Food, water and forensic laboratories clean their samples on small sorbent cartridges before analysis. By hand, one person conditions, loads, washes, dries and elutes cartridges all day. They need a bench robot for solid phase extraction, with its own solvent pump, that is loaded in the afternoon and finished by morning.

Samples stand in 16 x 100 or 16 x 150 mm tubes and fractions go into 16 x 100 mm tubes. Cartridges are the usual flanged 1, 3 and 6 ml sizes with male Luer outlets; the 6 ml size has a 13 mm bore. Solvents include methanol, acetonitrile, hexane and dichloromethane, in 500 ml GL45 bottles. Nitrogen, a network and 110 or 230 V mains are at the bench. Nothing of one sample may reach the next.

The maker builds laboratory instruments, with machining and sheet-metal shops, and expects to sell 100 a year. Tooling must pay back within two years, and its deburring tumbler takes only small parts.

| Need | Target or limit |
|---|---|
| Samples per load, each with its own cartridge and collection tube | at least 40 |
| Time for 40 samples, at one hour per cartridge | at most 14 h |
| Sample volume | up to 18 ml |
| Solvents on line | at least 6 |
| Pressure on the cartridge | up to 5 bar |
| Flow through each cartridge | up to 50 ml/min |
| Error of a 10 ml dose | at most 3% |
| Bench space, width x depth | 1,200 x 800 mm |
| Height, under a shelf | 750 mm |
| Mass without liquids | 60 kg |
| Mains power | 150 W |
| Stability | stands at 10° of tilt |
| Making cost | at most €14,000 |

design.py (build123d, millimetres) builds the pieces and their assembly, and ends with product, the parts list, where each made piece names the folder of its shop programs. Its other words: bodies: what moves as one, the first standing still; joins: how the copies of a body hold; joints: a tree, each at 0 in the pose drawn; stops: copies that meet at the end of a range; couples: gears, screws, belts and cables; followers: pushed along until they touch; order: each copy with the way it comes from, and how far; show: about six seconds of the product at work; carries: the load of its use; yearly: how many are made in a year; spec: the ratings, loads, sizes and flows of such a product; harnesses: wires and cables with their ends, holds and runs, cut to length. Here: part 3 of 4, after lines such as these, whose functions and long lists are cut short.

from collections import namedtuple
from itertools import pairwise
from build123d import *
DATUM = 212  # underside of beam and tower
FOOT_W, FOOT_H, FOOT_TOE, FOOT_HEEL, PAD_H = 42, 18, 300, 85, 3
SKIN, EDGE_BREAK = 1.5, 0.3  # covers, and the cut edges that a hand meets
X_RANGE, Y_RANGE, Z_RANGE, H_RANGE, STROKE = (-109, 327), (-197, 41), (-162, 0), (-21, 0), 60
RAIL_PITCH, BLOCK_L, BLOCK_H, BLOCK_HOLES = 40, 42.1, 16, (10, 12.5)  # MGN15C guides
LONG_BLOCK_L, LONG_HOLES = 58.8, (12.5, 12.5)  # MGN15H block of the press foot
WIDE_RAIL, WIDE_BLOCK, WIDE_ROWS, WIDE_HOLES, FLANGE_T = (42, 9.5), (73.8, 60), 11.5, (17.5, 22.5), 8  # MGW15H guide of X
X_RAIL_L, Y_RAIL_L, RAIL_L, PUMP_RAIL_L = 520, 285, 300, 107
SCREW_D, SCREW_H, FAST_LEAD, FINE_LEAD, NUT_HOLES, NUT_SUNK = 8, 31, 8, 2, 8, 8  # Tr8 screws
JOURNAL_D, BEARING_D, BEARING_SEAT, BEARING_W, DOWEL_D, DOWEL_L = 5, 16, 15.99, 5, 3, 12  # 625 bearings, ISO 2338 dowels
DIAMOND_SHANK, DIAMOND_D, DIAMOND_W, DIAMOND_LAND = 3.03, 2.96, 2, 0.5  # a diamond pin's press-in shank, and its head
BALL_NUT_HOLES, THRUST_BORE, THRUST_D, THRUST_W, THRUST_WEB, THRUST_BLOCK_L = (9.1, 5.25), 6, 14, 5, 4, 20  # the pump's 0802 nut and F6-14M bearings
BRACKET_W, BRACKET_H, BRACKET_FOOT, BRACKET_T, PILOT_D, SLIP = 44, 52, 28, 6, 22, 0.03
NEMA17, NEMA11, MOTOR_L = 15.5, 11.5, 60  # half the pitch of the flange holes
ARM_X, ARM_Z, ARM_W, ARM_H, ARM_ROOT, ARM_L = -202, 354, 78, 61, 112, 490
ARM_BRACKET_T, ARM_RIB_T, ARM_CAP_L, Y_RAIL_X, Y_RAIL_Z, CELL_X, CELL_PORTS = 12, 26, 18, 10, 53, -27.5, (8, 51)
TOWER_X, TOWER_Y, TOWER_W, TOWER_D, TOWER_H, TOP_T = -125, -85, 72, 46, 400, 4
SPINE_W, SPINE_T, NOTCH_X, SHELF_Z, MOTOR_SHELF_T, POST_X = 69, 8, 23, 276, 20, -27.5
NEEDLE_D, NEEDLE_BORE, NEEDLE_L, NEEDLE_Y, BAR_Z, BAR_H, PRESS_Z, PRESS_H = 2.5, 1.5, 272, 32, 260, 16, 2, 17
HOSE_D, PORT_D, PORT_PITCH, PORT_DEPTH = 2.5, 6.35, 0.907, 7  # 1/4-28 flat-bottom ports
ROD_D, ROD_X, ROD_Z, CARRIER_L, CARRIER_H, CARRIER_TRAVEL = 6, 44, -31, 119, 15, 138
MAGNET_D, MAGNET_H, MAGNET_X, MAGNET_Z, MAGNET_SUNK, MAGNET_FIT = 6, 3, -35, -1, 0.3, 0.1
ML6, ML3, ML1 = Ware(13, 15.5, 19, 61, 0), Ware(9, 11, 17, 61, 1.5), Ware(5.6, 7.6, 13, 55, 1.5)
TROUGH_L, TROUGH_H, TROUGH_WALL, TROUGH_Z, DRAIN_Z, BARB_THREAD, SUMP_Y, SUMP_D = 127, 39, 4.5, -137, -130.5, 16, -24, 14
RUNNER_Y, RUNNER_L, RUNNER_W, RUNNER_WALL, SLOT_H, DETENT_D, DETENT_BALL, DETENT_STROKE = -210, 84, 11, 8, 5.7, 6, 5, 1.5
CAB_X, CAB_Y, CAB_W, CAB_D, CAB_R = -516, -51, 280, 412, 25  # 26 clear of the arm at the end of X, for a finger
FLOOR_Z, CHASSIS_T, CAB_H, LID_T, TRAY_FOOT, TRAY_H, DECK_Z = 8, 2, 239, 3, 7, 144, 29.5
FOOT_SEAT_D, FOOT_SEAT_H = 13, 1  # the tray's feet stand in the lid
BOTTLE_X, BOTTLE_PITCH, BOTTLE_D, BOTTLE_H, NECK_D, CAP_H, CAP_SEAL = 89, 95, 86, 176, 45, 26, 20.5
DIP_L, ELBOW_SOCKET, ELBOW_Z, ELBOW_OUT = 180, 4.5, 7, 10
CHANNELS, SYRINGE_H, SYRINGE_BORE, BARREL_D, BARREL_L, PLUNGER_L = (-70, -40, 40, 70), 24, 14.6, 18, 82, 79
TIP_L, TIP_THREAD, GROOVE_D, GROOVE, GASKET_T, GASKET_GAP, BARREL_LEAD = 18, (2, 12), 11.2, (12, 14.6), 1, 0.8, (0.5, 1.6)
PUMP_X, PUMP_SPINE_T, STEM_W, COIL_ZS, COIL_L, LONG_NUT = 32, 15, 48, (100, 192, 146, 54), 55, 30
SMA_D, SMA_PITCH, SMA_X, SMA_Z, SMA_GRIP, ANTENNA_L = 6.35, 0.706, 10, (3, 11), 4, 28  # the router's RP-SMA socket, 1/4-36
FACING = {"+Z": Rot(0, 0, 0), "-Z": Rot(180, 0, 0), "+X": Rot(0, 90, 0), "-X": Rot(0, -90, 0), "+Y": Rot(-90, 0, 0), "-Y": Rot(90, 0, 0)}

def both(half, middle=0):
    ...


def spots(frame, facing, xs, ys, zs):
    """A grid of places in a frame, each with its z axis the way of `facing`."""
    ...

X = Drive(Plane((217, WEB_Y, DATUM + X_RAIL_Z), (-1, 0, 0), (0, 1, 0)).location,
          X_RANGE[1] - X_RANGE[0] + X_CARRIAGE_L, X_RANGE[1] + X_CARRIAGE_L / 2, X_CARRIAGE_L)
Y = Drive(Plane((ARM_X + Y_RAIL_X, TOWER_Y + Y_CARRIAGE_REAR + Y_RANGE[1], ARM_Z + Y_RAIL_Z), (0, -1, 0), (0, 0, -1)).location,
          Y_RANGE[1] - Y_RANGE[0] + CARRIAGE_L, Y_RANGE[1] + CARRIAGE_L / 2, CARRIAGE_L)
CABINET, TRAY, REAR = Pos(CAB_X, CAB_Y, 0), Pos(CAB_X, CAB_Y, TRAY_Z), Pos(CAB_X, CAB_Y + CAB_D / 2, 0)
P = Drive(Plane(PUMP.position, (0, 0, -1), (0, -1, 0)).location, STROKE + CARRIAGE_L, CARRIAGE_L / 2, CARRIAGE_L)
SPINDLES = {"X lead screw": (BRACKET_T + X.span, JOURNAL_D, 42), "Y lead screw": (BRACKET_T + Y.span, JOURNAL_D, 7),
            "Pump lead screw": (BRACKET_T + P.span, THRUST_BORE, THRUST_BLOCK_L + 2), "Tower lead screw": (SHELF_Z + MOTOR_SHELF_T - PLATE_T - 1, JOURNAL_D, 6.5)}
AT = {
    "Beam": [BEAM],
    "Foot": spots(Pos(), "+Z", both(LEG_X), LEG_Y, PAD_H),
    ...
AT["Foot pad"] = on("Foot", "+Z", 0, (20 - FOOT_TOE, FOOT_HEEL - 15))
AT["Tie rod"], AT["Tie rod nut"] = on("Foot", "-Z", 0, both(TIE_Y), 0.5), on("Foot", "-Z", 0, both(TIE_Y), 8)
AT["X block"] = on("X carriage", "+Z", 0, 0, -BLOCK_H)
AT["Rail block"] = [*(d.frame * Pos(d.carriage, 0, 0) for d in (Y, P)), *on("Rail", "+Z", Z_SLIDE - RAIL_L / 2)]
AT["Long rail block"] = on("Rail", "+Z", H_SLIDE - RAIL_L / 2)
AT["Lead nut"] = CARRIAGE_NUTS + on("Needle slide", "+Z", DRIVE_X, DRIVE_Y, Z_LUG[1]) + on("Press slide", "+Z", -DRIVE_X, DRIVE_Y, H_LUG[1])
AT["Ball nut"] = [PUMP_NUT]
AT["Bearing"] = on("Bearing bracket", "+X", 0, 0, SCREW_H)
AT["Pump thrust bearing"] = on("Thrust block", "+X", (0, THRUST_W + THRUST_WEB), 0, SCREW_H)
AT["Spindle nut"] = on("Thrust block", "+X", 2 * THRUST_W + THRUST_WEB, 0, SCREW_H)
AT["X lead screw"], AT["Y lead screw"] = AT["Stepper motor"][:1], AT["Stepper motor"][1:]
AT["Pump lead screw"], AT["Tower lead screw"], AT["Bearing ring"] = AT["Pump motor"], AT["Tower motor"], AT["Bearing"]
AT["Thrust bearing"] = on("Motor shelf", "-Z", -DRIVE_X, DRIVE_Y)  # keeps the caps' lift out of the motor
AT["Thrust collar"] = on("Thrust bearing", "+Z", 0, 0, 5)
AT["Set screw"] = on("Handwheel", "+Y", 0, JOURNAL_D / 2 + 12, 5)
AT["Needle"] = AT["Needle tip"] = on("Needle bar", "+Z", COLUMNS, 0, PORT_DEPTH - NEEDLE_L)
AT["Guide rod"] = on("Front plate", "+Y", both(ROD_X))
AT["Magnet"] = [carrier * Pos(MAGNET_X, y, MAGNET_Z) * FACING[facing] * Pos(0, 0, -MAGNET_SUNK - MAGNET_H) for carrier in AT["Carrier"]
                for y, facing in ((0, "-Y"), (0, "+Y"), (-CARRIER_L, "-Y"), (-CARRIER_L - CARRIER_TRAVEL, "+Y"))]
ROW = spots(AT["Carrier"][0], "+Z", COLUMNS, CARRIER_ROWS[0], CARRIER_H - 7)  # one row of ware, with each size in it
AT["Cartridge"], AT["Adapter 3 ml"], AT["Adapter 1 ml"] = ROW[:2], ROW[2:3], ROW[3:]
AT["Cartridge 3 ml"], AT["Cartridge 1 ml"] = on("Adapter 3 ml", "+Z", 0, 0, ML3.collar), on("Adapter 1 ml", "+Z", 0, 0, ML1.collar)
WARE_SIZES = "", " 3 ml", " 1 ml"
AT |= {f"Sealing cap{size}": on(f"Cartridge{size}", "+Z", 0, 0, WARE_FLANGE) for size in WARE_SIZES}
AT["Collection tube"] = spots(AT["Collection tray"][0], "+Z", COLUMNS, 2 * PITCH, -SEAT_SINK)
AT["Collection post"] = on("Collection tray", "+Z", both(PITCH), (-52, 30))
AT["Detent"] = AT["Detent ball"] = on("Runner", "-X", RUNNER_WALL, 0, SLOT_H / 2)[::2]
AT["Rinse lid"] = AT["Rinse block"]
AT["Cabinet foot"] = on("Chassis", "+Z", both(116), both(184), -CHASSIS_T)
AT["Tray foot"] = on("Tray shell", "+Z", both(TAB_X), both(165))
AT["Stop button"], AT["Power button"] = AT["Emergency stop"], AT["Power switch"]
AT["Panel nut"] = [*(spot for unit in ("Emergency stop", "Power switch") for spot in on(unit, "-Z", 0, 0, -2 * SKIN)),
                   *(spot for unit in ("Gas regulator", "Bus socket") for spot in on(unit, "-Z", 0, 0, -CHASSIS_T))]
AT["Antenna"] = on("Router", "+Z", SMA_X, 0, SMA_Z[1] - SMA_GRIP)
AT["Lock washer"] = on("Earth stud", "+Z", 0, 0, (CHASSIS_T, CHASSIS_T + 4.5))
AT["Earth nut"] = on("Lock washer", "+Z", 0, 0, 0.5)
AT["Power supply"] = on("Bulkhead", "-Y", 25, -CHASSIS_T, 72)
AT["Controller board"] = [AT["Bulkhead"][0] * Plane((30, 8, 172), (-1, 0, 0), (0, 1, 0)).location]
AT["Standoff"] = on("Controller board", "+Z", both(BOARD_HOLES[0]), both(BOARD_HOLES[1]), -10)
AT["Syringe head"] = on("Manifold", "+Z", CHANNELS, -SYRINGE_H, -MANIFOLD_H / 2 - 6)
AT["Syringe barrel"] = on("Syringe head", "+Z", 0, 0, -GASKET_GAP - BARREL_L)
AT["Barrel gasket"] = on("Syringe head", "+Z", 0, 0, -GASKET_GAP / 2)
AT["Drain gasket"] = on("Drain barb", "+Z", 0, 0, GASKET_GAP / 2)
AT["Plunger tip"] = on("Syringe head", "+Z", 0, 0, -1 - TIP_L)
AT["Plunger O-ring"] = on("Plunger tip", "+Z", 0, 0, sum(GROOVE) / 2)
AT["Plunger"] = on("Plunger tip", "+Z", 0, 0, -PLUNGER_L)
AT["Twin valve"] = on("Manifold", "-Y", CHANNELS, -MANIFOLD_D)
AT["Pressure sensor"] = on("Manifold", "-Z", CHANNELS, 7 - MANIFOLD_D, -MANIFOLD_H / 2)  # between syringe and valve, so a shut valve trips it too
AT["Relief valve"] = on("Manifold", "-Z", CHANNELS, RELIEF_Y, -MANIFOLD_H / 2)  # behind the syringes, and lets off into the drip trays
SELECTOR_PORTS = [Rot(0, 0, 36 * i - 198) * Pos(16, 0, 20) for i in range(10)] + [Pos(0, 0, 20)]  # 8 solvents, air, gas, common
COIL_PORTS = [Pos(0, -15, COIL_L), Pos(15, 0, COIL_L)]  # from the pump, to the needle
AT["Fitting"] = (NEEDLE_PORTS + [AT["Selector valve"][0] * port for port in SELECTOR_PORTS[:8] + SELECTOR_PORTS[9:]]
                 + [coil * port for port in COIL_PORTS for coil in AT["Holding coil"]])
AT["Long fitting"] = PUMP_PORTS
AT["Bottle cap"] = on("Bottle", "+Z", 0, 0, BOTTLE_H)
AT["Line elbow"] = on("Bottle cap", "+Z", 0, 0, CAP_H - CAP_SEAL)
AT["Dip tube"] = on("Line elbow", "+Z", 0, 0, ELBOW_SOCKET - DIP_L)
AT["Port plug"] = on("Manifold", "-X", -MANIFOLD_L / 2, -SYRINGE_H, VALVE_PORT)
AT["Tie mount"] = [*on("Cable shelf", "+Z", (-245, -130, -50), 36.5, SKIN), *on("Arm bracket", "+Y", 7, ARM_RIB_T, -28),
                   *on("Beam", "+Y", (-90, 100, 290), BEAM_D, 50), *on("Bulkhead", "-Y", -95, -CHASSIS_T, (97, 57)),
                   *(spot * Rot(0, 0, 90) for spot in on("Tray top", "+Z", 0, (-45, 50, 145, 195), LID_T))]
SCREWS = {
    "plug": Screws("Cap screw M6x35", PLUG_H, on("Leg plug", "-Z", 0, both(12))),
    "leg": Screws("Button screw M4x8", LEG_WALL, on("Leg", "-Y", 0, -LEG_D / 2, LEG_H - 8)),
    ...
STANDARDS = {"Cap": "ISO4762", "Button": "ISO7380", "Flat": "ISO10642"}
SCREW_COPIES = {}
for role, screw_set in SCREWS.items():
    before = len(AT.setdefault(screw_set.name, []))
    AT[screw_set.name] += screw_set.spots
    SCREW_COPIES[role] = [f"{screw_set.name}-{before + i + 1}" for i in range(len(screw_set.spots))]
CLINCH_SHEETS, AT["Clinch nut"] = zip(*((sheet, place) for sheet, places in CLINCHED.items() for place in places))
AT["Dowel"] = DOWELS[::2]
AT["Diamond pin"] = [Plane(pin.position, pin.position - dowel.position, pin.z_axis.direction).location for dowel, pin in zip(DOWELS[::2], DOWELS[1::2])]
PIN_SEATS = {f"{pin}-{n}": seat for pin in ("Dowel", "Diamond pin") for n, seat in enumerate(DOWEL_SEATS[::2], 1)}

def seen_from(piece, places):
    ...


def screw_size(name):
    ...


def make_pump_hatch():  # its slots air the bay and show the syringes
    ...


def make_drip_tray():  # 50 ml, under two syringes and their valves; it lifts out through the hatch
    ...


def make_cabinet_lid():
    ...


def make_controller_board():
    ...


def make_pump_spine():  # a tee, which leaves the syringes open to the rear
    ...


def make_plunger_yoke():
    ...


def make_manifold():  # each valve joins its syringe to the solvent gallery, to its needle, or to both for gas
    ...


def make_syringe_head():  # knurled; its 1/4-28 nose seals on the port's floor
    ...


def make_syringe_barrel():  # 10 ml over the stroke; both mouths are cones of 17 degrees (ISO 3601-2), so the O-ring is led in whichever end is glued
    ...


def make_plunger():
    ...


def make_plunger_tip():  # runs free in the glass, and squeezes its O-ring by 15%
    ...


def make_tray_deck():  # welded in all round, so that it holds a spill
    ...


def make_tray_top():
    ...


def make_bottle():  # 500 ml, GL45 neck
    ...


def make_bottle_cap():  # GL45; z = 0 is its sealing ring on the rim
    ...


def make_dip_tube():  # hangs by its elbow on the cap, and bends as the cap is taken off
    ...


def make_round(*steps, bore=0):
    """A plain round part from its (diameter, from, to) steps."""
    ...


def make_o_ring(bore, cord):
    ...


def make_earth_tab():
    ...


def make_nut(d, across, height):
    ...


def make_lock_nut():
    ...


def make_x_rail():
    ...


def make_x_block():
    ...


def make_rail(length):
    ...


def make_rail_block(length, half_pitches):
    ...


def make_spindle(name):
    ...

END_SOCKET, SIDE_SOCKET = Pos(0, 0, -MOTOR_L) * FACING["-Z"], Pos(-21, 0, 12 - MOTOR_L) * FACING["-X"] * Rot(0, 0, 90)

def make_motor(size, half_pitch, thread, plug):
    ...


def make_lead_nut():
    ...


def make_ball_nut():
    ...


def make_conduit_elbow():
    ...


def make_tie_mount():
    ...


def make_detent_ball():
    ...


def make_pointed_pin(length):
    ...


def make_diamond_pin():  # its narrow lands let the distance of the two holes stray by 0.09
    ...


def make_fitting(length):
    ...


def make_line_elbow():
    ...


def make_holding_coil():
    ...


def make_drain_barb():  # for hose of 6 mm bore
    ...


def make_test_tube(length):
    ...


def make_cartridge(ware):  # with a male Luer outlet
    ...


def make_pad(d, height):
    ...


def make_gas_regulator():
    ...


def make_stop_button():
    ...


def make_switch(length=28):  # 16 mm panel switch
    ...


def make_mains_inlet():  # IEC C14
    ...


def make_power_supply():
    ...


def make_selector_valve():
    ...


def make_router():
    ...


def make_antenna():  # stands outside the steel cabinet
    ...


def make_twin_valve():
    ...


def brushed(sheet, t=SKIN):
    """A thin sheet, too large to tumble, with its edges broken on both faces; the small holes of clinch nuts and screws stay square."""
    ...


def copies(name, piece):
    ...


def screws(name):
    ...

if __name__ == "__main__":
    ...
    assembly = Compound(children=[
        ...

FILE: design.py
        *copies("Pump hatch", brushed(make_pump_hatch())),  # Pump hatch
        *copies("Drip tray", make_drip_tray()),  # Drip tray
        *copies("Cabinet lid", make_cabinet_lid()),  # Cabinet lid
        *copies("Controller board", make_controller_board()),  # Controller board
        *copies("Pump spine", make_pump_spine()),  # Pump spine
        *copies("Plunger yoke", make_plunger_yoke()),  # Plunger yoke
        *copies("Manifold", make_manifold()),  # Manifold
        *copies("Syringe head", make_syringe_head()),  # Syringe head
        *copies("Syringe barrel", make_syringe_barrel()),  # Syringe barrel
        *copies("Plunger", make_plunger()),  # Plunger
        *copies("Plunger tip", make_plunger_tip()),  # Plunger tip
        *copies("Tray deck", brushed(make_tray_deck())),  # Tray deck
        *copies("Tray top", make_tray_top()),  # Tray top
        *copies("Bottle", make_bottle()),  # Bottle
        *copies("Bottle cap", make_bottle_cap()),  # Bottle cap
        *copies("Dip tube", make_dip_tube()),  # Dip tube
        *copies("X rail", make_x_rail()),  # X rail
        *copies("X block", make_x_block()),  # X block
        *copies("Y rail", make_rail(Y_RAIL_L)),  # Y rail
        *copies("Rail", make_rail(RAIL_L)),  # Rail
        *copies("Pump rail", make_rail(PUMP_RAIL_L)),  # Pump rail
        *copies("Rail block", make_rail_block(BLOCK_L, BLOCK_HOLES)),  # Rail block
        *copies("Long rail block", make_rail_block(LONG_BLOCK_L, LONG_HOLES)),  # Long rail block
        *copies("Stepper motor", make_motor(42, NEMA17, 3, END_SOCKET)),  # Stepper motor
        *copies("Pump motor", make_motor(42, NEMA17, 3, SIDE_SOCKET)),  # Pump motor
        *copies("Tower motor", make_motor(28, NEMA11, 2.5, END_SOCKET)),  # Tower motor
        *copies("X lead screw", make_spindle("X lead screw")),  # X lead screw
        *copies("Y lead screw", make_spindle("Y lead screw")),  # Y lead screw
        *copies("Pump lead screw", make_spindle("Pump lead screw")),  # Pump lead screw
        *copies("Tower lead screw", make_spindle("Tower lead screw")),  # Tower lead screw
        *copies("Lead nut", make_lead_nut()),  # Lead nut
        *copies("Ball nut", make_ball_nut()),  # Ball nut
        *copies("Bearing", make_round((BEARING_D, 0, BEARING_W), bore=9)),  # Bearing
        *copies("Bearing ring", make_round((8.5, 0, BEARING_W), bore=JOURNAL_D)),  # Bearing ring
        *copies("Pump thrust bearing", make_round((THRUST_D, 0, THRUST_W), bore=THRUST_BORE + SLIP)),  # Pump thrust bearing
        *copies("Spindle nut", make_lock_nut()),  # Spindle nut
        *copies("Thrust bearing", make_round((16, 0, 5), bore=SCREW_D + 0.1)),  # Thrust bearing
        *copies("Thrust collar", make_round((18, 0, 9), bore=SCREW_D)),  # Thrust collar
        *copies("Foot pad", make_pad(20, PAD_H)),  # Foot pad
        *copies("Cabinet foot", make_pad(20, FLOOR_Z - CHASSIS_T)),  # Cabinet foot
        *copies("Tray foot", make_pad(12, TRAY_FOOT + FOOT_SEAT_H)),  # Tray foot
        *copies("Hole plug", make_round((27, 0, 1.5), (22.4, -6, 0))),  # Hole plug
        *copies("Conduit gland", make_round((16, -6, 0), (19, 0, 18), bore=13.4)),  # Conduit gland
        *copies("Conduit elbow", make_conduit_elbow()),  # Conduit elbow
        *copies("Arm bushing", make_round((20.1, -ARM_BRACKET_T, 0), (23, 0, 1.5), bore=16)),  # Arm bushing
        *copies("Grommet", make_round((5.6, -SPINE_T, 0), (8, 0, 1.5), bore=HOSE_D)),  # Grommet
        *copies("Tie mount", make_tie_mount()),  # Tie mount
        *copies("Lead grommet", make_round((6.5, *both(SKIN / 2)), (7.4, SKIN / 2, 2.5), (9.5, -2.5, -SKIN / 2), bore=2.5)),  # Lead grommet
        *copies("Magnet", make_round((MAGNET_D, 0, MAGNET_H))),  # Magnet
        *copies("Detent", make_round((DETENT_D + 0.05, 0, RUNNER_WALL), bore=DETENT_BALL + 0.06)),  # Detent
        *copies("Detent ball", make_detent_ball()),  # Detent ball
        *copies("Drain barb", make_drain_barb()),  # Drain barb
        *copies("Drain gasket", make_round((12, *both(GASKET_T / 2)), bore=8.1)),  # Drain gasket
        *copies("Barrel gasket", make_round((BARREL_D, *both(GASKET_T / 2)), bore=15)),  # Barrel gasket
        *copies("Plunger O-ring", make_o_ring(11, 2)),  # Plunger O-ring
        *copies("Fitting", make_fitting(16)),  # Fitting
        *copies("Long fitting", make_fitting(LONG_NUT)),  # Long fitting
        *copies("Port plug", make_round((5, -PORT_DEPTH, -5), (PORT_D, -5, 1), (8, 1, 5))),  # Port plug
        *copies("Line elbow", make_line_elbow()),  # Line elbow
        *copies("Holding coil", make_holding_coil()),  # Holding coil
        *copies("Pressure sensor", make_round((5, -PORT_DEPTH, -5), (PORT_D, -5, 1), (11, 1, 22))),  # Pressure sensor
        *copies("Relief valve", make_round((5, -PORT_DEPTH, -5), (PORT_D, -5, 1), (10, 1, 20))),  # Relief valve
        *copies("Twin valve", make_twin_valve()),  # Twin valve
        *copies("Selector valve", make_selector_valve()),  # Selector valve
        *copies("Gas regulator", make_gas_regulator()),  # Gas regulator
        *copies("Bus socket", make_round((16, -14, 0), (19, 0, 3), (12, 3, 14))),  # Bus socket
        *copies("Router", make_router()),  # Router
        *copies("Antenna", make_antenna()),  # Antenna
        *copies("Mains inlet", make_mains_inlet()),  # Mains inlet
        *copies("Power supply", make_power_supply()),  # Power supply
        *copies("Emergency stop", make_switch()),  # Emergency stop
        *copies("Stop button", make_stop_button()),  # Stop button
        *copies("Power switch", make_switch()),  # Power switch
        *copies("Power button", make_round((12, -6, 3))),  # Power button
        *copies("Sample tube", make_test_tube(100)),  # Sample tube
        *copies("Collection tube", make_test_tube(100)),  # Collection tube
        *copies("Cartridge", make_cartridge(ML6)),  # Cartridge
        *copies("Cartridge 3 ml", make_cartridge(ML3)),  # Cartridge 3 ml
        *copies("Cartridge 1 ml", make_cartridge(ML1)),  # Cartridge 1 ml
        *copies("Tie rod", make_round((6, -200, 0))),  # Tie rod
        *copies("Tie rod nut", make_nut(6, 10, 5.2)),  # Tie rod nut
        *copies("Set screw", make_round((4, -12, 0))),  # Set screw
        *copies("Drag pin", make_pointed_pin(70)),  # Drag pin
        *copies("Foot pin", make_pointed_pin(30)),  # Foot pin
        *copies("Dowel", make_round((DOWEL_D, 0, DOWEL_L))),  # Dowel
        *copies("Diamond pin", make_diamond_pin()),  # Diamond pin
        *copies("Panel nut", make_nut(16, 24, 8)),  # Panel nut
        *copies("Earth stud", make_round((4, 0, 12))),  # Earth stud
        *copies("Lock washer", make_round((8, 0, 0.5), bore=4.3)),  # Lock washer
        *copies("Earth nut", make_nut(4, 7, 3.2)),  # Earth nut
        *copies("Earth tab", make_earth_tab()),  # Earth tab
        *copies("Lid earth tab", make_earth_tab()),  # Lid earth tab
        *copies("Clinch nut", make_round((4.2, -0.9, 0), (6.3, 0, 1.5), bore=3)),  # Clinch nut
        *copies("Standoff", make_round((4.2, 0, 10), bore=3)),  # Standoff
        *screws("Button screw M3x6"),  # Button screw M3x6
        *screws("Button screw M3x8"),  # Button screw M3x8
        *screws("Button screw M3x16"),  # Button screw M3x16
        *screws("Button screw M4x8"),  # Button screw M4x8
        *screws("Button screw M4x12"),  # Button screw M4x12
        *screws("Cap screw M2.5x12"),  # Cap screw M2.5x12
        *screws("Cap screw M3x8"),  # Cap screw M3x8
        *screws("Cap screw M3x10"),  # Cap screw M3x10
        *screws("Cap screw M3x12"),  # Cap screw M3x12
        *screws("Cap screw M3x16"),  # Cap screw M3x16
        *screws("Cap screw M3x35"),  # Cap screw M3x35
        *screws("Cap screw M4x10"),  # Cap screw M4x10
        *screws("Cap screw M4x12"),  # Cap screw M4x12
        *screws("Cap screw M4x16"),  # Cap screw M4x16
        *screws("Cap screw M4x20"),  # Cap screw M4x20
        *screws("Cap screw M4x25"),  # Cap screw M4x25
        *screws("Cap screw M5x16"),  # Cap screw M5x16
        *screws("Cap screw M5x25"),  # Cap screw M5x25
        *screws("Cap screw M6x35"),  # Cap screw M6x35
        *screws("Flat screw M3x6"),  # Flat screw M3x6
        *screws("Flat screw M3x10"),  # Flat screw M3x10
        *screws("Flat screw M4x30"),  # Flat screw M4x30
    ])

ALU, PROFILE, SHEET_ALU, STEEL, INOX = "aluminium 6061-T6", "aluminium 6063-T6", "aluminium 5052-H32", "steel DC01", "stainless steel 304"
MADE = {
    (PROFILE, "white paint"): ["Beam", "Leg"],
    (PROFILE, "aluminium"): ["Arm spine"],
    (ALU, "white paint"): ["Foot", "Arm bracket", "Arm cap"],
    (ALU, "aluminium"): ["Leg plug", "Drive bracket", "Bearing bracket", "Thrust block", "X carriage", "Y carriage", "Handwheel", "Tower spine", "Motor shelf",
                         "Needle slide", "Press slide", "Back plate", "Pump spine", "Plunger yoke"],
    (ALU, "#98999b paint"): ["Left side plate", "Right side plate", "Front plate", "Collection shelf"],
    (ALU, "black anodised aluminium"): ["Hanger", "Tower top"],
    (SHEET_ALU, "white paint"): ["Left end plate", "Right end plate", "Name plate", "Arm cover", "Tower cover"],
    (SHEET_ALU, "#38383a paint"): ["Cabinet trim", "Tray trim", "Cabinet lid", "Tray top"],
    (STEEL, "white paint"): ["Cabinet shell", "Tray shell", "Tray deck", "Cable shelf"],
    (STEEL, "zinc steel"): ["Chassis", "Bulkhead", "Pump bay", "Pump hatch"],
    (INOX, "stainless steel"): ["Collection tray", "Sample side", "Sample floor", "Sample shelf", "Raised floor", "Sample post", "Rinse cheek", "Press foot"],
    ("stainless steel 303", "stainless steel"): ["Collection post"],
    ("stainless steel 17-4PH", "stainless steel"): ["Guide rod"],
    ("stainless steel 316L", "stainless steel"): ["Needle bar", "Needle", "Needle tip", "Plunger", "Syringe head"],
    ("acetal (POM)", "white plastic"): ["Tower floor", "Runner"],
    ("PP", "#e9e7e0 plastic"): ["Carrier", "Trough", "Rinse block", "Rinse lid", "Adapter 3 ml", "Adapter 1 ml", "Drip tray"],
    ("PP", "#1c248c plastic"): ["Bottle cap"],
    ("LDPE", "#e9e7e0 plastic"): ["Sealing cap", "Sealing cap 3 ml", "Sealing cap 1 ml"],
    ("PCTFE", "white plastic"): ["Manifold"],
    ("PFA", "clear"): ["Dip tube"],
    ("PTFE", "white plastic"): ["Plunger tip"],
    ("borosilicate glass 3.3", "clear"): ["Syringe barrel"],
    ("amber glass", "#8a3c0c glass"): ["Bottle"],
    ("FR4", "green plastic"): ["Controller board"],
}


def threads(d, pitch, span, places=(Pos(),), male=False):
    ends = [[[round(v, 3) for v in (place * Pos(0, 0, z)).position] for z in span] for place in places]
    return [{"male": male, "d": d, "pitch": pitch, "from": start, "to": end} for start, end in ends]


def bought(name, material, finish, grams, screwed=()):
    return {"bought": name, "material": material, "finish": finish, "grams": grams, "threads": list(screwed)}


def pattern(xs, ys):
    return spots(Pos(), "+Z", xs, ys, 0)


PIECES = {name: {"folder": name.lower().replace(" ", "_"), "material": material, "finish": finish} for (material, finish), names in MADE.items() for name in names}
PIECES["Bottle"]["threads"] = threads(NECK_D, 4, (BOTTLE_H - 18, BOTTLE_H), male=True)
PIECES["Bottle cap"]["threads"] = threads(NECK_D, 4, (-CAP_SEAL, -1))
PIECES["Syringe head"]["threads"] = threads(PORT_D, PORT_PITCH, (7, 11), male=True)
PIECES["Manifold"]["threads"] = threads(PORT_D, PORT_PITCH, (6, 11.5), seen_from("Manifold", AT["Syringe head"]))
PIECES["Plunger"]["threads"] = threads(5, 0.8, [PLUNGER_L + z for z in TIP_THREAD], male=True)
PIECES["Plunger tip"]["threads"] = threads(5, 0.8, (0, TIP_THREAD[1] + 1.5))
FAST_DRIVE = "closed-loop stepper motor NEMA 17, 24 V 12 W, 0.5 Nm, with RS-485 driver, multi-turn absolute encoder and Tr8x8 screw"
PUMP_DRIVE = "closed-loop stepper motor NEMA 17, 24 V 12 W, 0.5 Nm, with RS-485 driver, multi-turn absolute encoder and ball screw 8x2"
TOWER_DRIVE = "closed-loop stepper motor NEMA 11, 24 V 5 W, 0.12 Nm, with RS-485 driver, multi-turn absolute encoder and Tr8x2 screw"
STOP, POWER = "emergency stop switch 16 mm, latching, 1 NC, 24 V 5 A", "latching push switch 16 mm, 24 V 5 A"
PORT_THREAD = threads(PORT_D, PORT_PITCH, (-5, 1), male=True)
PIECES |= {name: {"bought": f"{STANDARDS[name.split()[0]]} {name.split()[-1]}"} for name, *_ in SCREWS.values()}
# The screws come with turned ends. They and their nuts are listed by their pitch; those of X and Y have four starts
PIECES |= {name: bought(unit, "stainless steel", "steel", round(0.32 * shoulder), threads(SCREW_D, FINE_LEAD, (3, shoulder), male=True))
           for (name, (shoulder, *_)), unit in zip(SPINDLES.items(), (FAST_DRIVE, FAST_DRIVE, PUMP_DRIVE, TOWER_DRIVE))}
PIECES["Pump lead screw"]["threads"] += threads(THRUST_BORE, 1, (-2, 8), seen_from("Pump lead screw", AT["Spindle nut"]), male=True)
PIECES |= {
    "Foot pad": {"bought": "FOOT 20x3"}, "Cabinet foot": {"bought": "FOOT 20x6"}, "Tray foot": {"bought": "FOOT 12x8"},
    "Tie rod": {"bought": "ROD M6x200"}, "Tie rod nut": {"bought": "ISO4032 M6"},
    "Bearing": {"bought": "BEARING 625"}, "Bearing ring": {"bought": "BEARING 625"},
    "Set screw": {"bought": "ISO4026 M4x12"}, "Clinch nut": {"bought": "CLINCH M3"}, "Panel nut": {"bought": "ISO4035 M16x1"},
    "Earth stud": {"bought": "STUD M4x12"}, "Earth nut": {"bought": "ISO4032 M4"}, "Standoff": {"bought": "STANDOFF M3x10"},
    "Dowel": {"bought": f"ISO2338 {DOWEL_D}x{DOWEL_L}"}, "Magnet": {"bought": f"MAGNET {MAGNET_D}x{MAGNET_H}"}, "Spindle nut": {"bought": "ISO7040 M6"},
    "X rail": bought(f"linear guide rail MGW15 x {X_RAIL_L}", "stainless steel", "steel", 1490),
    "X block": bought("linear guide ball block MGW15H", "stainless steel", "steel", 215,
                      threads(4, 0.7, (BLOCK_H - 4.5, BLOCK_H), pattern(*map(both, WIDE_HOLES)))),
    "Y rail": bought(f"linear guide rail MGN15 x {Y_RAIL_L}", "stainless steel", "steel", 300),
    "Rail": bought(f"linear guide rail MGN15 x {RAIL_L}", "stainless steel", "steel", 320),
    "Pump rail": bought(f"linear guide rail MGN15 x {PUMP_RAIL_L}", "stainless steel", "steel", 113),
    "Rail block": bought("linear guide ball block MGN15C", "stainless steel", "steel", 59,
                         threads(3, 0.5, (BLOCK_H - 4.5, BLOCK_H), pattern(*map(both, BLOCK_HOLES)))),
    "Long rail block": bought("linear guide ball block MGN15H", "stainless steel", "steel", 92,
                              threads(3, 0.5, (BLOCK_H - 4.5, BLOCK_H), pattern(*map(both, LONG_HOLES)))),
    "Stepper motor": bought(FAST_DRIVE, "steel", "black paint", 420, threads(3, 0.5, (-5, 0), pattern(both(NEMA17), both(NEMA17)))),
    "Pump motor": bought(PUMP_DRIVE, "steel", "black paint", 420, threads(3, 0.5, (-5, 0), pattern(both(NEMA17), both(NEMA17)))),
    "Tower motor": bought(TOWER_DRIVE, "steel", "black paint", 190, threads(2.5, 0.45, (-5, 0), pattern(both(NEMA11), both(NEMA11)))),
    "Lead nut": bought("flange nut Tr8, in the lead of its screw", "bronze", "brass", 14, threads(SCREW_D, FINE_LEAD, (-11.5, 3.5))),
    "Ball nut": bought("ball screw nut 0802, flanged", "stainless steel 440C", "steel", 22, threads(SCREW_D, FINE_LEAD, (-12, 4))),
    "Thrust bearing": bought("thrust ball bearing F8-16M", "stainless steel 440C", "steel", 4),
    "Pump thrust bearing": bought("thrust ball bearing F6-14M", "stainless steel 440C", "steel", 3),
    "Thrust collar": bought("threaded locking collar Tr8x2", "steel", "blackened steel", 13, threads(SCREW_D, FINE_LEAD, (0, 9))),
    "Drag pin": bought("hardened locating pin 5 f7 x 70, cone point", "stainless steel 420", "blackened steel", 10),
    "Foot pin": bought("hardened locating pin 5 f7 x 30, cone point", "stainless steel 420", "blackened steel", 4),
    "Diamond pin": bought(f"diamond locating pin, shank {DIAMOND_SHANK}, head {DIAMOND_D}, {DOWEL_L} long", "steel", "steel", 0.5),
    "Hole plug": bought("blanking plug 22 mm", "silicone rubber", "white plastic", 3),
    "Conduit gland": bought("conduit gland M16x1.5 for conduit 13", "PA6", "black plastic", 7, threads(16, 1.5, (-6, 0), male=True)),
    "Conduit elbow": bought("conduit elbow gland M16x1.5 for conduit 13", "PA6", "black plastic", 12, threads(16, 1.5, (-TOP_T, 0), male=True)),
    "Arm bushing": bought("cable grommet 20 x 16", "rubber", "black rubber", 2),
    "Grommet": bought("grommet 5.5 x 2.5", "rubber", "black rubber", 0.3),
    "Tie mount": bought("screw-in cable tie mount M3", "PA6", "black plastic", 0.5, threads(3, 0.5, (-4, 0), male=True)),
    "Lead grommet": bought("push-in grommet 6.4 x 2.5, for sheet 1.5", "rubber FKM", "black rubber", 0.4),
    **{name: bought("press-in ball spring plunger 6 x 8, 4 N", "stainless steel", "steel", grams) for name, grams in (("Detent", 0.6), ("Detent ball", 0.5))},
    "Earth tab": bought("weld-on earth tab 6.3", "steel", "zinc steel", 0.8),
    "Lid earth tab": bought("weld-on earth tab 6.3, aluminium", SHEET_ALU, "aluminium", 0.3),
    "Lock washer": bought("toothed lock washer DIN 6798 M4", "spring steel", "zinc steel", 0.2),
    "Drain barb": bought("hose barb M8 x 6", "PP", "white plastic", 2, threads(8, 1.25, (-BARB_THREAD, 0), male=True)),
    "Drain gasket": bought("flat gasket 8 x 12 x 1", "rubber FFKM", "black rubber", 0.12),
    "Barrel gasket": bought("flat gasket 15 x 18 x 1", "rubber FFKM", "black rubber", 0.15),
    "Plunger O-ring": {"bought": "ORING 11x2", "material": "rubber FFKM"},
    "Fitting": bought("flangeless fitting 1/4-28 with ETFE ferrule, for tube 2.5", "PEEK", "#1c248c plastic", 1, PORT_THREAD),
    "Long fitting": bought("extra-long flangeless fitting 1/4-28 with ETFE ferrule, for tube 2.5", "PEEK", "#1c248c plastic", 2, PORT_THREAD),
    "Port plug": bought("port plug 1/4-28", "ETFE", "black plastic", 1, PORT_THREAD),
    "Line elbow": bought("compression elbow for tube 2.5", "PFA", "clear", 0.7),
    "Holding coil": bought("sample loop 15 ml, PFA tube 2.5 x 1.5 on a spool with 1/4-28 ports", "PFA", "white plastic", 90, threads(PORT_D, PORT_PITCH, (-5.5, 0), COIL_PORTS)),

    "Pressure sensor": bought("pressure sensor 0-16 bar, 1/4-28, 5 V", "stainless steel 316", "steel", 12, PORT_THREAD),
    "Relief valve": bought("relief valve 11 bar, 1/4-28, FFKM seat, open outlet at its end", "stainless steel 316", "steel", 9, PORT_THREAD),
    "Twin valve": bought("twin 2/2 solenoid isolation valve, FFKM, 10 bar, 24 V 2 W", "ETFE", "black plastic", 60),
    "Selector valve": bought("10-port rotary selector valve with RS-485 drive, 24 V 6 W", "PCTFE", "black plastic", 450,
                             threads(3, 0.5, (-5, 0), pattern(both(20), both(20))) + threads(PORT_D, PORT_PITCH, (-5.5, 0), SELECTOR_PORTS)),
    "Gas regulator": bought("nitrogen regulator 0-3 bar with check valve, M16x1 mount", "aluminium", "aluminium", 70, threads(16, 1, (-12, 0), male=True)),
    "Bus socket": bought("M12 4-pin panel socket 4 A, M16x1 mount", "brass", "steel", 18, threads(16, 1, (-14, 0), male=True)),
    "Router": bought("Wi-Fi and Ethernet serial router 24 V 2 W", "aluminium", "black paint", 90,
                     threads(3, 0.5, (-5, 0), pattern(both(24), 0)) + threads(SMA_D, SMA_PITCH, SMA_Z, pattern(SMA_X, 0), male=True)),
    "Antenna": bought("stub antenna 2.4 GHz with RP-SMA plug", "ABS", "black plastic", 4, threads(SMA_D, SMA_PITCH, (0, SMA_GRIP))),
    "Mains inlet": bought("mains inlet IEC C14 with fuse T2A, 250 V", "PA6", "black plastic", 25),
    "Power supply": bought("enclosed power supply 100-240 V to 24 V 120 W", "aluminium", "aluminium", 480, threads(3, 0.5, (0, 5), pattern(both(39), 0))),
    "Emergency stop": bought(STOP, "PA6", "black plastic", 14, threads(16, 1, (-14, 0), male=True)),
    "Stop button": bought(STOP, "PA6", "#f0484c plastic", 5),
    "Power switch": bought(POWER, "stainless steel", "chrome", 16, threads(16, 1, (-14, 0), male=True)),
    "Power button": bought(POWER, "stainless steel", "chrome", 3),
    "Sample tube": bought("test tube 16 x 100", "glass", "clear", 10) | {"prop": True},
    "Collection tube": bought("test tube 16 x 100", "glass", "clear", 10) | {"prop": True},
    "Cartridge": bought("extraction cartridge 6 ml", "PP", "clear", 4) | {"prop": True},
    **{f"Cartridge {ml} ml": bought(f"extraction cartridge {ml} ml", "PP", "clear", grams) | {"prop": True} for ml, grams in ((3, 2.5), (1, 1.5))},
}


def each(piece, *numbers):
    return [f"{piece}-{n}" for n in numbers or range(1, len(AT[piece]) + 1)]


def place_of(copy):
    piece, _, number = copy.rpartition("-")
    return AT[piece][int(number) - 1]


def point(place, x=0, y=0, z=0):
    return [round(v, 2) for v in (place * Pos(x, y, z)).position]


def way(place, x=0, y=0, z=1):
    return [round(v, 3) for v in (place * Pos(x, y, z)).position - place.position]


# Order of assembly

UP, DOWN, LEFT, RIGHT, FRONT, BACK = [0, 0, 1], [0, 0, -1], [-1, 0, 0], [1, 0, 0], [0, -1, 0], [0, 1, 0]


def put(piece, side=None, travel=40, *numbers):
    return [{"put": each(piece, *numbers)} | ({"from": side, "travel": travel} if side else {})]


def first(piece, number=1):
    return put(piece, None, 0, number)


def plug_in(names, travel):
    """Each comes along its own axis."""
    sides = {}
    for name in names:
        sides.setdefault(tuple(way(place_of(name))), []).append(name)
    return [{"put": some, "from": list(side), "travel": travel} for side, some in sides.items()]


def drive(role, part=0, parts=1):
    count = len(SCREW_COPIES[role]) // parts
    return plug_in(SCREW_COPIES[role][part * count:(part + 1) * count], screw_size(SCREWS[role].name)[1] + SCREWS[role].sunk + 1)


def clinch(piece):
    return plug_in([nut for nut, sheet in zip(each("Clinch nut"), CLINCH_SHEETS) if sheet == piece], 30)


def dowels(piece):
    return plug_in([pin for pin, seat in PIN_SEATS.items() if seat == piece], 25)


def over_dowels(name, steps, off, away):
    return [{"group": name, "steps": steps}, {"put": [f"@{name}"], "path": [off, away]}]


def group(name, steps, side, travel, **more):
    return [{"group": name, "steps": steps}, {"put": [f"@{name}"], "from": side, "travel": travel, **more}]


def members(steps, *without):
    names = [n for step in steps for n in (members(step["steps"]) if "group" in step else step["put"]) if n[0] != "@"]
    return [n for n in names if not any(n in others for others in without)]


def carriage_steps(i, piece, role, runner, number):
    nut = plug_in(each("Lead nut", i + 1), 25) + drive("nuts", i, 4) if i < 2 else plug_in(each("Ball nut"), 25) + drive("ball nut")
    return first(piece) + dowels(piece) + nut + put(runner, way((X, Y, P)[i].frame, z=-1), 20, number) + drive(role)


def axis_steps(i, name, motor, carriage):
    frame, span = (X, Y, P)[i][:2]
    return (put("Drive bracket", way(frame), 60, i + 1) + drive("brackets", i, 5)
            + [{"put": [motor, f"{name} lead screw-1"], "from": way(frame, -1, 0, 0), "travel": span + 60}] + drive("motors", i, 3)
            + group(f"{name} carriage", carriage, way(frame, 1, 0, 0), span + 20))


def bearing_steps(n):
    place = AT["Bearing"][n - 1]
    steps = first("Bearing bracket", n) + [{"put": [f"Bearing-{n}", f"Bearing ring-{n}"], "from": way(place, z=-1), "travel": 10}]
    return group(f"bearing {n}", steps, way(place), 60) + drive("brackets", n + 2, 5)


def hang(name, steps):
    return group(name, steps, FRONT, 110, turn={"at": [0, 88, DATUM], "axis": RIGHT, "angle": -1.2})


def rack_steps(i):
    n, pair = i + 1, (2 * i + 1, 2 * i + 2)
    magnets = each("Magnet")[4 * i:4 * n]
    return (first("Back plate", n) + plug_in(magnets[:1], 10) + put("Trough", FRONT, 20, n) + drive("troughs", i, 4) + put("Drain gasket", BACK, 20, n)
            + put("Drain barb", BACK, 30, n) + put("Left side plate", LEFT, 20, n) + put("Right side plate", RIGHT, 20, n) + drive("rack back", i, 3)
            + put("Runner", DOWN, 40, *pair) + drive("runners", i, 3) + [{"put": [f"Detent-{n}", f"Detent ball-{n}"], "from": RIGHT, "travel": 20}]
            + group(f"carrier {n}", first("Carrier", n) + plug_in(magnets[1:3], 10), UP, 40) + put("Guide rod", FRONT, 140, *pair)
            + group(f"front plate {n}", first("Front plate", n) + plug_in(magnets[3:], 10), FRONT, 20) + drive("rack front", i, 3) + drive("rods", i, 3))


def collection_steps(i):
    return (first("Collection tray", i + 1) + put("Collection post", UP, 40, *range(4 * i + 1, 4 * i + 5)) + drive("post feet", i, 3)
            + put("Collection shelf", UP, 20, i + 1) + drive("post heads", i, 3))


X_CARRIAGE = carriage_steps(0, "X carriage", "x carriage", "X block", 1)
Y_CARRIAGE = carriage_steps(1, "Y carriage", "y carriage", "Rail block", 1)
YOKE = carriage_steps(2, "Plunger yoke", "yoke", "Rail block", 2)
ARM_STEPS = (first("Arm spine") + dowels("Arm spine") + put("Y rail", DOWN, 60) + drive("y rail") + axis_steps(1, "Y", "Stepper motor-2", Y_CARRIAGE) + bearing_steps(2)
             + put("Arm bracket", BACK) + drive("arm root") + put("Arm bushing", BACK) + put("Tie mount", BACK, 10, 4) + put("Conduit gland", UP))
ARM_COVER = put("Arm cover", FRONT, ARM_L + 20) + drive("arm cover") + put("Arm cap", FRONT) + drive("arm cap")
Z_SLIDE_STEPS = put("Rail block", UP, 60, 3) + put("Needle slide", RIGHT, 70) + drive("needle slide") + put("Lead nut", UP, 20, 3) + drive("nuts", 2, 4)
H_SLIDE_STEPS = (put("Long rail block", DOWN, 90) + group("press slide", first("Press slide") + put("Drag pin", DOWN), LEFT, 60) + drive("press slide")
                 + put("Lead nut", UP, 20, 4) + drive("nuts", 3, 4))
FOOT_STEPS = group("press foot", first("Press foot") + put("Foot pin", DOWN), DOWN, 40) + drive("press foot")
NEEDLE_STEPS = (put("Needle bar", BACK) + drive("needle bar") + plug_in(each("Fitting")[:8], 10)
                + [step for n in range(1, 5) for step in group(f"needle {n}", first("Needle", n) + put("Needle tip", DOWN, 5, n), DOWN, NEEDLE_L + 10)])
TOWER_MOTORS = first("Motor shelf") + [{"put": [f"Tower motor-{n}", f"Tower lead screw-{n}"], "from": UP, "travel": 300} for n in (1, 2)] + drive("tower motors")
TOWER_MOTORS += put("Thrust bearing", DOWN, 300) + put("Thrust collar", DOWN, 300)
TOWER_STEPS = (first("Tower spine") + put("Rail", BACK, 20) + drive("tower rail") + put("Grommet", BACK) + Z_SLIDE_STEPS + H_SLIDE_STEPS
               + group("tower motors", TOWER_MOTORS, UP, 300) + drive("motor shelf") + put("Tower floor", DOWN) + drive("tower floor") + FOOT_STEPS + NEEDLE_STEPS
               + put("Tower top", UP) + drive("tower top") + put("Conduit elbow", UP))
TOWER_COVER = put("Tower cover", FRONT, 60) + drive("tower cover")
PLUNGERS = each("Plunger tip") + each("Plunger O-ring") + each("Plunger") + SCREW_COPIES["plungers"]
SYRINGES = [step for n in range(1, 5) for step in group(
    f"syringe {n}", first("Syringe head", n) + put("Barrel gasket", DOWN, 20, n) + put("Syringe barrel", DOWN, 20, n)
    + group(f"plunger {n}", first("Plunger tip", n) + put("Plunger O-ring", UP, 10, n) + put("Plunger", DOWN, 20, n), DOWN, 90), DOWN, 20)]
PUMP_STEPS = (first("Pump spine") + put("Dowel", FRONT, 25, 4) + put("Diamond pin", FRONT, 25, 4)
              + put("Pump rail", FRONT) + drive("pump rail") + axis_steps(2, "Pump", "Pump motor-1", YOKE)
              + put("Pump thrust bearing", DOWN, 30, 1) + put("Thrust block", DOWN) + put("Dowel", BACK, 25, 5) + put("Diamond pin", BACK, 25, 5) + drive("thrust block")
              + put("Pump thrust bearing", DOWN, 30, 2) + put("Spindle nut", DOWN)
              + group("manifold", first("Manifold") + put("Port plug", LEFT) + put("Twin valve", FRONT) + drive("valves") + put("Pressure sensor", DOWN) + put("Relief valve", DOWN) + SYRINGES, FRONT, 60)
              + drive("manifold") + drive("plungers"))
CABINET_STEPS = (
    first("Chassis") + put("Earth tab", UP, 10, 1, 2) + clinch("Chassis")
    + put("Earth stud", BACK) + put("Lock washer", FRONT, 20, 1) + put("Earth nut", FRONT, 20, 1) + put("Cabinet foot", DOWN)
    + group("pump", PUMP_STEPS, FRONT, 80) + drive("pump") + put("Selector valve", FRONT) + drive("selector") + put("Router", FRONT) + drive("router")
    + put("Mains inlet", BACK) + drive("inlet") + put("Gas regulator", BACK) + put("Bus socket", BACK) + put("Panel nut", FRONT, 20, 3, 4)
    + group("bay", first("Pump bay") + clinch("Pump bay") + put("Lead grommet", FRONT, 10), FRONT, 130) + drive("bay")
    + group("bulkhead", first("Bulkhead") + clinch("Bulkhead") + put("Standoff", FRONT) + put("Tie mount", FRONT, 10, 8, 9) + put("Power supply", FRONT) + drive("supply")
            + put("Controller board", BACK) + drive("board"), UP, 40) + drive("bulkhead") + put("Lock washer", FRONT, 20, 2) + put("Earth nut", FRONT, 20, 2)
    + group("shell", first("Cabinet shell") + put("Earth tab", LEFT, 10, 3) + clinch("Cabinet shell") + put("Cabinet trim", DOWN, 80)
            + plug_in(["Emergency stop-1", "Stop button-1"], 45)
            + plug_in(["Power switch-1", "Power button-1"], 45) + put("Panel nut", BACK, 40, 1, 2), FRONT, CAB_D)
    + drive("shell") + group("lid", first("Cabinet lid") + put("Lid earth tab", DOWN), UP, 40) + drive("lid")
    + [{"put": each("Drip tray"), "path": [[0, 0, 18], [0, 130, 0]]}] + put("Pump hatch", BACK) + drive("hatches") + put("Holding coil", BACK) + drive("coils")
    + plug_in(each("Fitting")[8:] + each("Long fitting"), 30) + put("Antenna", BACK, 20))
TRAY_STEPS = (first("Tray shell") + clinch("Tray shell") + put("Tray deck", BACK, CAB_D) + put("Tray trim", DOWN) + put("Tray foot", DOWN) + put("Tray top", UP) + drive("tray top")
              + plug_in(each("Tie mount")[9:], 10))
CAPS = [step for n in range(1, 9) for step in put("Bottle cap", UP, 30, n) + group(f"dip tube {n}", first("Dip tube", n) + put("Line elbow", UP, 10, n), UP, DIP_L)]
CARTRIDGES, SEALING_CAPS = ([name for size in WARE_SIZES for name in each(ware + size)] for ware in ("Cartridge", "Sealing cap"))
ADAPTERS = each("Adapter 3 ml") + each("Adapter 1 ml")
ORDER = (
    first("Beam") + put("Leg plug", DOWN) + drive("plug") + put("Leg", DOWN) + drive("leg") + put("Tie rod", DOWN, 200) + put("Foot", DOWN)
    + put("Tie rod nut", DOWN) + put("Foot pad", DOWN) + put("Hanger", DOWN) + drive("hangers") + put("Name plate", FRONT) + put("Hole plug", FRONT)
    + dowels("Beam") + put("X rail", BACK, 60) + drive("x rail") + axis_steps(0, "X", "Stepper motor-1", X_CARRIAGE) + bearing_steps(1)
    + put("Left end plate", LEFT) + put("Right end plate", RIGHT) + drive("ends") + put("Handwheel", LEFT) + plug_in(each("Set screw"), 15)
    + put("Cable shelf", BACK) + drive("cable shelf") + plug_in(each("Tie mount", 1, 2, 3, 5, 6, 7), 10)
    + [step for i in range(3) for step in hang(f"rack {i + 1}", rack_steps(i))
       + group(f"collection rack {i + 1}", collection_steps(i), FRONT, 150, aside={f"Detent ball-{i + 1}": [-DETENT_STROKE, 0, 0]})]
    + hang("sample rack", first("Sample floor") + put("Sample post", UP) + [step for n in (1, 2, 3) for step in put("Sample shelf", UP, 130, n)]
           + put("Sample side", LEFT, 20, 1) + put("Sample side", RIGHT, 20, 2) + put("Back plate", BACK, 90, 4) + drive("sample rack") + put("Raised floor", LEFT, 110))
    + hang("rinse station", first("Rinse block") + put("Rinse lid", UP) + drive("rinse lid") + put("Back plate", BACK, 20, 5) + drive("troughs", 3, 4)
           + put("Drain gasket", BACK, 20, 4) + put("Drain barb", BACK, 30, 4) + put("Rinse cheek", BACK) + drive("rinse cheeks"))
    + over_dowels("arm", ARM_STEPS, [0, 8, 0], [0, 0, 90]) + drive("arm") + over_dowels("tower", TOWER_STEPS, [0, -8, 0], [80, 0, 0]) + drive("tower")
    + group("cabinet", CABINET_STEPS, LEFT, 100) + TOWER_COVER + ARM_COVER + group("tray", TRAY_STEPS, UP, 50)
    + put("Bottle", UP, 130) + CAPS
    + put("Sample tube", UP, 140) + put("Collection tube", UP, 80) + plug_in(ADAPTERS, 15) + plug_in(CARTRIDGES, 80) + plug_in(SEALING_CAPS, 20))

# Motion

ROTORS = {"X screw": ["X lead screw-1", "Bearing ring-1", "Handwheel-1", "Set screw-1"], "Y screw": ["Y lead screw-1", "Bearing ring-2"],
          "pump screw": ["Pump lead screw-1", *each("Pump thrust bearing"), "Spindle nut-1"], "Z screw": ["Tower lead screw-1"],
          "H screw": ["Tower lead screw-2", "Thrust bearing-1", "Thrust collar-1"]}
NEEDLES, PRESS = members(Z_SLIDE_STEPS + NEEDLE_STEPS), members(H_SLIDE_STEPS + FOOT_STEPS)
BODIES = {
    "frame": ["Beam-1"],
    "arm": members(X_CARRIAGE + ARM_STEPS + ARM_COVER + drive("arm"), members(Y_CARRIAGE), *ROTORS.values()),
    "tower": members(Y_CARRIAGE + TOWER_STEPS + drive("tower") + TOWER_COVER, NEEDLES, PRESS, *ROTORS.values()),
    "needles": NEEDLES, "press": PRESS, "plungers": members(YOKE) + PLUNGERS, **ROTORS,
    **{f"carrier {n}": [f"Carrier-{n}", *each("Magnet", 4 * n - 2, 4 * n - 1)] for n in (1, 2, 3)},
    **{f"collection rack {i + 1}": members(collection_steps(i)) for i in range(3)},
    **{f"detent {n}": [f"Detent ball-{n}"] for n in (1, 2, 3)},
    "stop button": ["Stop button-1"], "power button": ["Power button-1"],
    **{f"{ware} {n}": [name] for ware, names in (("cartridge", CARTRIDGES), ("sealing cap", SEALING_CAPS)) for n, name in enumerate(names, 1)},
    "bottle": ["Bottle-1"], "bottle cap": ["Bottle cap-1"], "dip tube": ["Dip tube-1", "Line elbow-1"],
}
BODIES["collection rack 1"] += each("Collection tube")
BODIES["carrier 1"] += ADAPTERS


def slide(name, base, body, place, axis, travel, **more):
    return {"name": name, "type": "slide", "on": base, "moves": body, "at": point(place), "axis": axis, "range": list(travel), **more}


# There is no guard: the drives' current is set so that X and Y stall at 60 N.
# name, fixed body, moving body, way, travel, lead, nut, the piece that meets the stops, and the stops
AXES = [("X", "frame", "arm", RIGHT, X_RANGE, FAST_LEAD, "Lead nut-1", "X carriage-1", ["Bearing bracket-1", "Drive bracket-1"]),
        ("Y", "arm", "tower", BACK, Y_RANGE, FAST_LEAD, "Lead nut-2", "Y carriage-1", ["Bearing bracket-2", "Drive bracket-2"]),
        ("pump", "frame", "plungers", DOWN, (0, STROKE), FINE_LEAD, "Ball nut-1", "Plunger yoke-1", ["Drive bracket-3", "Thrust block-1"]),
        ("Z", "tower", "needles", UP, Z_RANGE, FINE_LEAD, "Lead nut-3", "Needle slide-1", each("Tower spine", 1, 1)),
        ("H", "tower", "press", UP, H_RANGE, FINE_LEAD, "Lead nut-4", "Press slide-1", each("Tower spine", 1, 1))]
JOINTS, COUPLES, STOPS, LEADS = [], [], [], {}
for name, base, body, axis, travel, lead, follower, carriage, stops in AXES:
    nut, spindle, LEADS[name] = place_of(follower), f"{name} screw", lead
    JOINTS += [slide(name, base, body, nut, axis, travel),
               {"name": spindle, "type": "hinge", "on": base, "moves": spindle, "at": point(nut), "axis": [-v for v in axis], "range": [360 * mm / lead for mm in travel]}]
    COUPLES += [{"follows": name, "drive": spindle, "ratio": lead / 360, "starts": lead // FINE_LEAD, "between": [follower, ROTORS[spindle][0]]}]
    STOPS += [{"joint": name, "at": limit, "between": [carriage, stop]} for limit, stop in zip(travel, stops)]
for i in range(3):  # the pins couple a carrier to Y only while they are down, so each has a joint of its own
    n, carrier, drawer = i + 1, f"carrier {i + 1}", f"collection rack {i + 1}"
    JOINTS += [slide(carrier, "frame", carrier, AT["Guide rod"][2 * i], FRONT, (0, CARRIER_TRAVEL), holds_by=each("Magnet", 4 * i + 2, 4 * i + 1)),
               slide(drawer, "frame", drawer, AT["Collection shelf"][i], FRONT, (0, 140), comes_out=True, holds_by=[f"Detent ball-{n}", f"Collection shelf-{n}"]),
               slide(f"detent {n}", "frame", f"detent {n}", AT["Detent"][i], LEFT, (0, DETENT_STROKE))]
    STOPS += [{"joint": carrier, "at": 0, "between": [f"Carrier-{n}", f"Back plate-{n}"]},
              {"joint": carrier, "at": CARRIER_TRAVEL, "between": [f"Carrier-{n}", f"Front plate-{n}"]},
              {"joint": drawer, "at": 0, "between": [f"Collection shelf-{n}", f"Trough-{n}"]}]
for n, pair in enumerate(zip(SEALING_CAPS, CARTRIDGES), 1):
    cartridge, cap, place = f"cartridge {n}", f"sealing cap {n}", ROW[n - 1]
    JOINTS += [slide(cartridge, "carrier 1", cartridge, place, UP, (0, 75), loose=True),
               slide(cap, cartridge, cap, place, UP, (0, 17), loose=True, holds_by=list(pair))]
FOLLOWERS = [{"joint": f"detent {n}", "between": [f"Detent ball-{n}", f"Collection shelf-{n}"], "toward": -1} for n in (1, 2, 3)]
CAP_TURN = 1890
JOINTS += [
    slide("stop", "frame", "stop button", AT["Stop button"][0], BACK, (0, 4)),  # latches, and is let go by a twist
    slide("power", "frame", "power button", AT["Power button"][0], BACK, (0, 2)),
    slide("bottle", "frame", "bottle", AT["Bottle"][0], UP, (0, 125), loose=True),
    slide("dip tube", "bottle", "dip tube", AT["Line elbow"][0], UP, (0, CAP_H), loose=True),  # rides up on the cap, and is drawn out with it
    {"name": "bottle cap", "type": "screw", "on": "bottle", "moves": "bottle cap", "at": point(AT["Bottle cap"][0]), "axis": UP, "pitch": 4,
     "range": [0, CAP_TURN], "comes_out": True, "after": {"dip tube": CAP_H}},
]


def joined(piece, other, how, *numbers):
    """Each copy to the copy of the same number, or to the only one."""
    return [[name, f"{other}-{name.rpartition('-')[2] if len(AT[other]) == len(AT[piece]) else 1}", how] for name in each(piece, *numbers)]


# The screws of arm, tower and pump, the set screw and the tie rods' nuts also take thread locker, which is not listed
JOINS = [
    *([pad, f"Foot-{i // 2 + 1}", "glue"] for i, pad in enumerate(each("Foot pad"))),  # feet, name plate and trims are self-adhesive
    *joined("Name plate", "Beam", "glue"), *joined("Hole plug", "Beam", "press"),
    *joined("Bearing", "Bearing bracket", "press"), *([rotor[1], rotor[0], "press"] for rotor in list(ROTORS.values())[:2]),
    *([pin, f"{seat}-1", "press"] for pin, seat in PIN_SEATS.items()),
    *joined("Arm bushing", "Arm bracket", "press"), *joined("Grommet", "Tower spine", "press"),
    *joined("Drag pin", "Press slide", "glue"), *joined("Foot pin", "Press foot", "glue"),  # retaining compound
    *([f"Magnet-{4 * i + k}", f"{seat}-{i + 1}", "press" if seat == "Carrier" else "glue"]
      for i in range(3) for k, seat in enumerate(("Back plate", "Carrier", "Carrier", "Front plate"), 1)),
    *([adapter, "Carrier-1", "rests"] for adapter in ADAPTERS), *joined("Drip tray", "Chassis", "rests"), *joined("Raised floor", "Sample shelf", "rests"),
    *([f"Detent-{n}", f"Runner-{2 * n - 1}", "press"] for n in (1, 2, 3)),
    *joined("Needle tip", "Needle", "weld"),  # laser
    *([f"Fitting-{n}", f"Needle-{n}", "crimp"] for n in range(1, 5)),  # the nut squeezes its ferrule on the needle, and can be undone
    *joined("Sample post", "Sample floor", "weld"), *([shelf, post, "weld"] for shelf in each("Sample shelf") for post in each("Sample post")),  # TIG
    *([side, tier, "weld"] for side in each("Sample side") for tier in ("Sample floor-1", "Sample shelf-3")),  # TIG
    *joined("Sample tube", "Raised floor", "rests"), *joined("Collection tube", "Collection tray", "rests"),
    *joined("Cabinet foot", "Chassis", "glue"), *joined("Earth stud", "Chassis", "press"), *joined("Standoff", "Bulkhead", "press"),
    *([nut, f"{sheet}-1", "press"] for nut, sheet in zip(each("Clinch nut"), CLINCH_SHEETS)),
    *joined("Earth tab", "Chassis", "weld", 1, 2),  # spot
    *joined("Earth tab", "Cabinet shell", "weld", 3), *joined("Lid earth tab", "Cabinet lid", "weld"),  # capacitor discharge
    *joined("Cabinet trim", "Cabinet shell", "glue"), *joined("Tray trim", "Tray shell", "glue"),
    *joined("Syringe barrel", "Syringe head", "glue"),  # behind the gasket; cured in a jig that squeezes it
    *joined("Tray deck", "Tray shell", "weld"),  # TIG
    *joined("Tray foot", "Tray shell", "glue"), *joined("Tray foot", "Cabinet lid", "rests"),
    *joined("Bottle", "Tray deck", "rests", *range(2, 9)), *joined("Line elbow", "Dip tube", "crimp"), *joined("Line elbow", "Bottle cap", "rests", *range(2, 9)),
]

# Wiring and tubing

def end(piece, number, by, mouth, **more):
    place = AT[piece][number - 1] * mouth
    return {"on": f"{piece}-{number}", "by": by, "at": point(place), "out": way(place), "row": way(place, 1, 0, 0), **more}


def header(reference):
    return {"board": "Controller board-1", "ref": reference}


def fitting(number):
    return end("Fitting", number, "fitting", Pos(0, 0, 16))


def pump_port(number):
    return end("Long fitting", number, "fitting", Pos(0, 0, LONG_NUT))


def tie(number, bundle):
    mount = AT["Tie mount"][number - 1]
    return {"tie": f"Tie mount-{number}", "at": point(mount, z=4.6 + bundle / 2), "along": way(mount, 1, 0, 0)}


def hose(start, finish):
    return {"kind": "clear PFA hose 2.5x1.5", "d": HOSE_D, "from": start, "to": finish}


def wires(start, finish, nets, size, amps):
    return [[net, f"{start}.{pin}", f"{finish}.{pin}", f"{size} {colour}", amps if net.startswith(("+24V", "GND")) else min(amps, 0.1)]
            for pin, (net, colour) in enumerate(zip(nets, ("red", "black", "white", "blue")), 1)]


def board_lead(name, reference, far, nets, size, amps, *via):
    return {"name": name, "after": "@bulkhead", "ends": {"board": header(reference) | {"keyed": "labelled"}, "far": far},
            "runs": [{"via": ["board", *via, "far"], "cover": "twisted"}], "wires": wires("board", "far", nets, size, amps)}


def bay_lead(grommet, outside, inside, *lead):
    """A lead through the wall of the pump bay; its plug for the board goes on after threading."""
    harness = board_lead(*lead, outside, "wall", inside)
    harness["ends"]["board"]["fitted_in_place"] = True
    return harness | {"holds": {"wall": {"by": f"Lead grommet-{grommet}", "at": point(AT["Lead grommet"][grommet - 1]), "along": BACK}}}


def earth_lead(name, after, number, far, length):
    return {"name": name, "after": after, "runs": [["chassis", length, "far"]], "wires": [["PE", "chassis.1", "far.1", f"{MAINS} green-yellow"]],
            "ends": {"chassis": end("Earth tab", number, "spade 6.3", Pos(0, 0, 2)), "far": end(*far, "spade 6.3", Pos(0, 0, 2))}}


def cab(x, y, z):
    return point(CABINET, x, y, z)


BUS, MAINS, DC = ["+24V", "GND", "BUS_A", "BUS_B"], "0.75 mm2", "AWG20"
ARM_BUS = ["+24V_ARM", *BUS[1:]]
SWITCH_TABS = Pos(0, 0, -28.5) * FACING["-Z"]
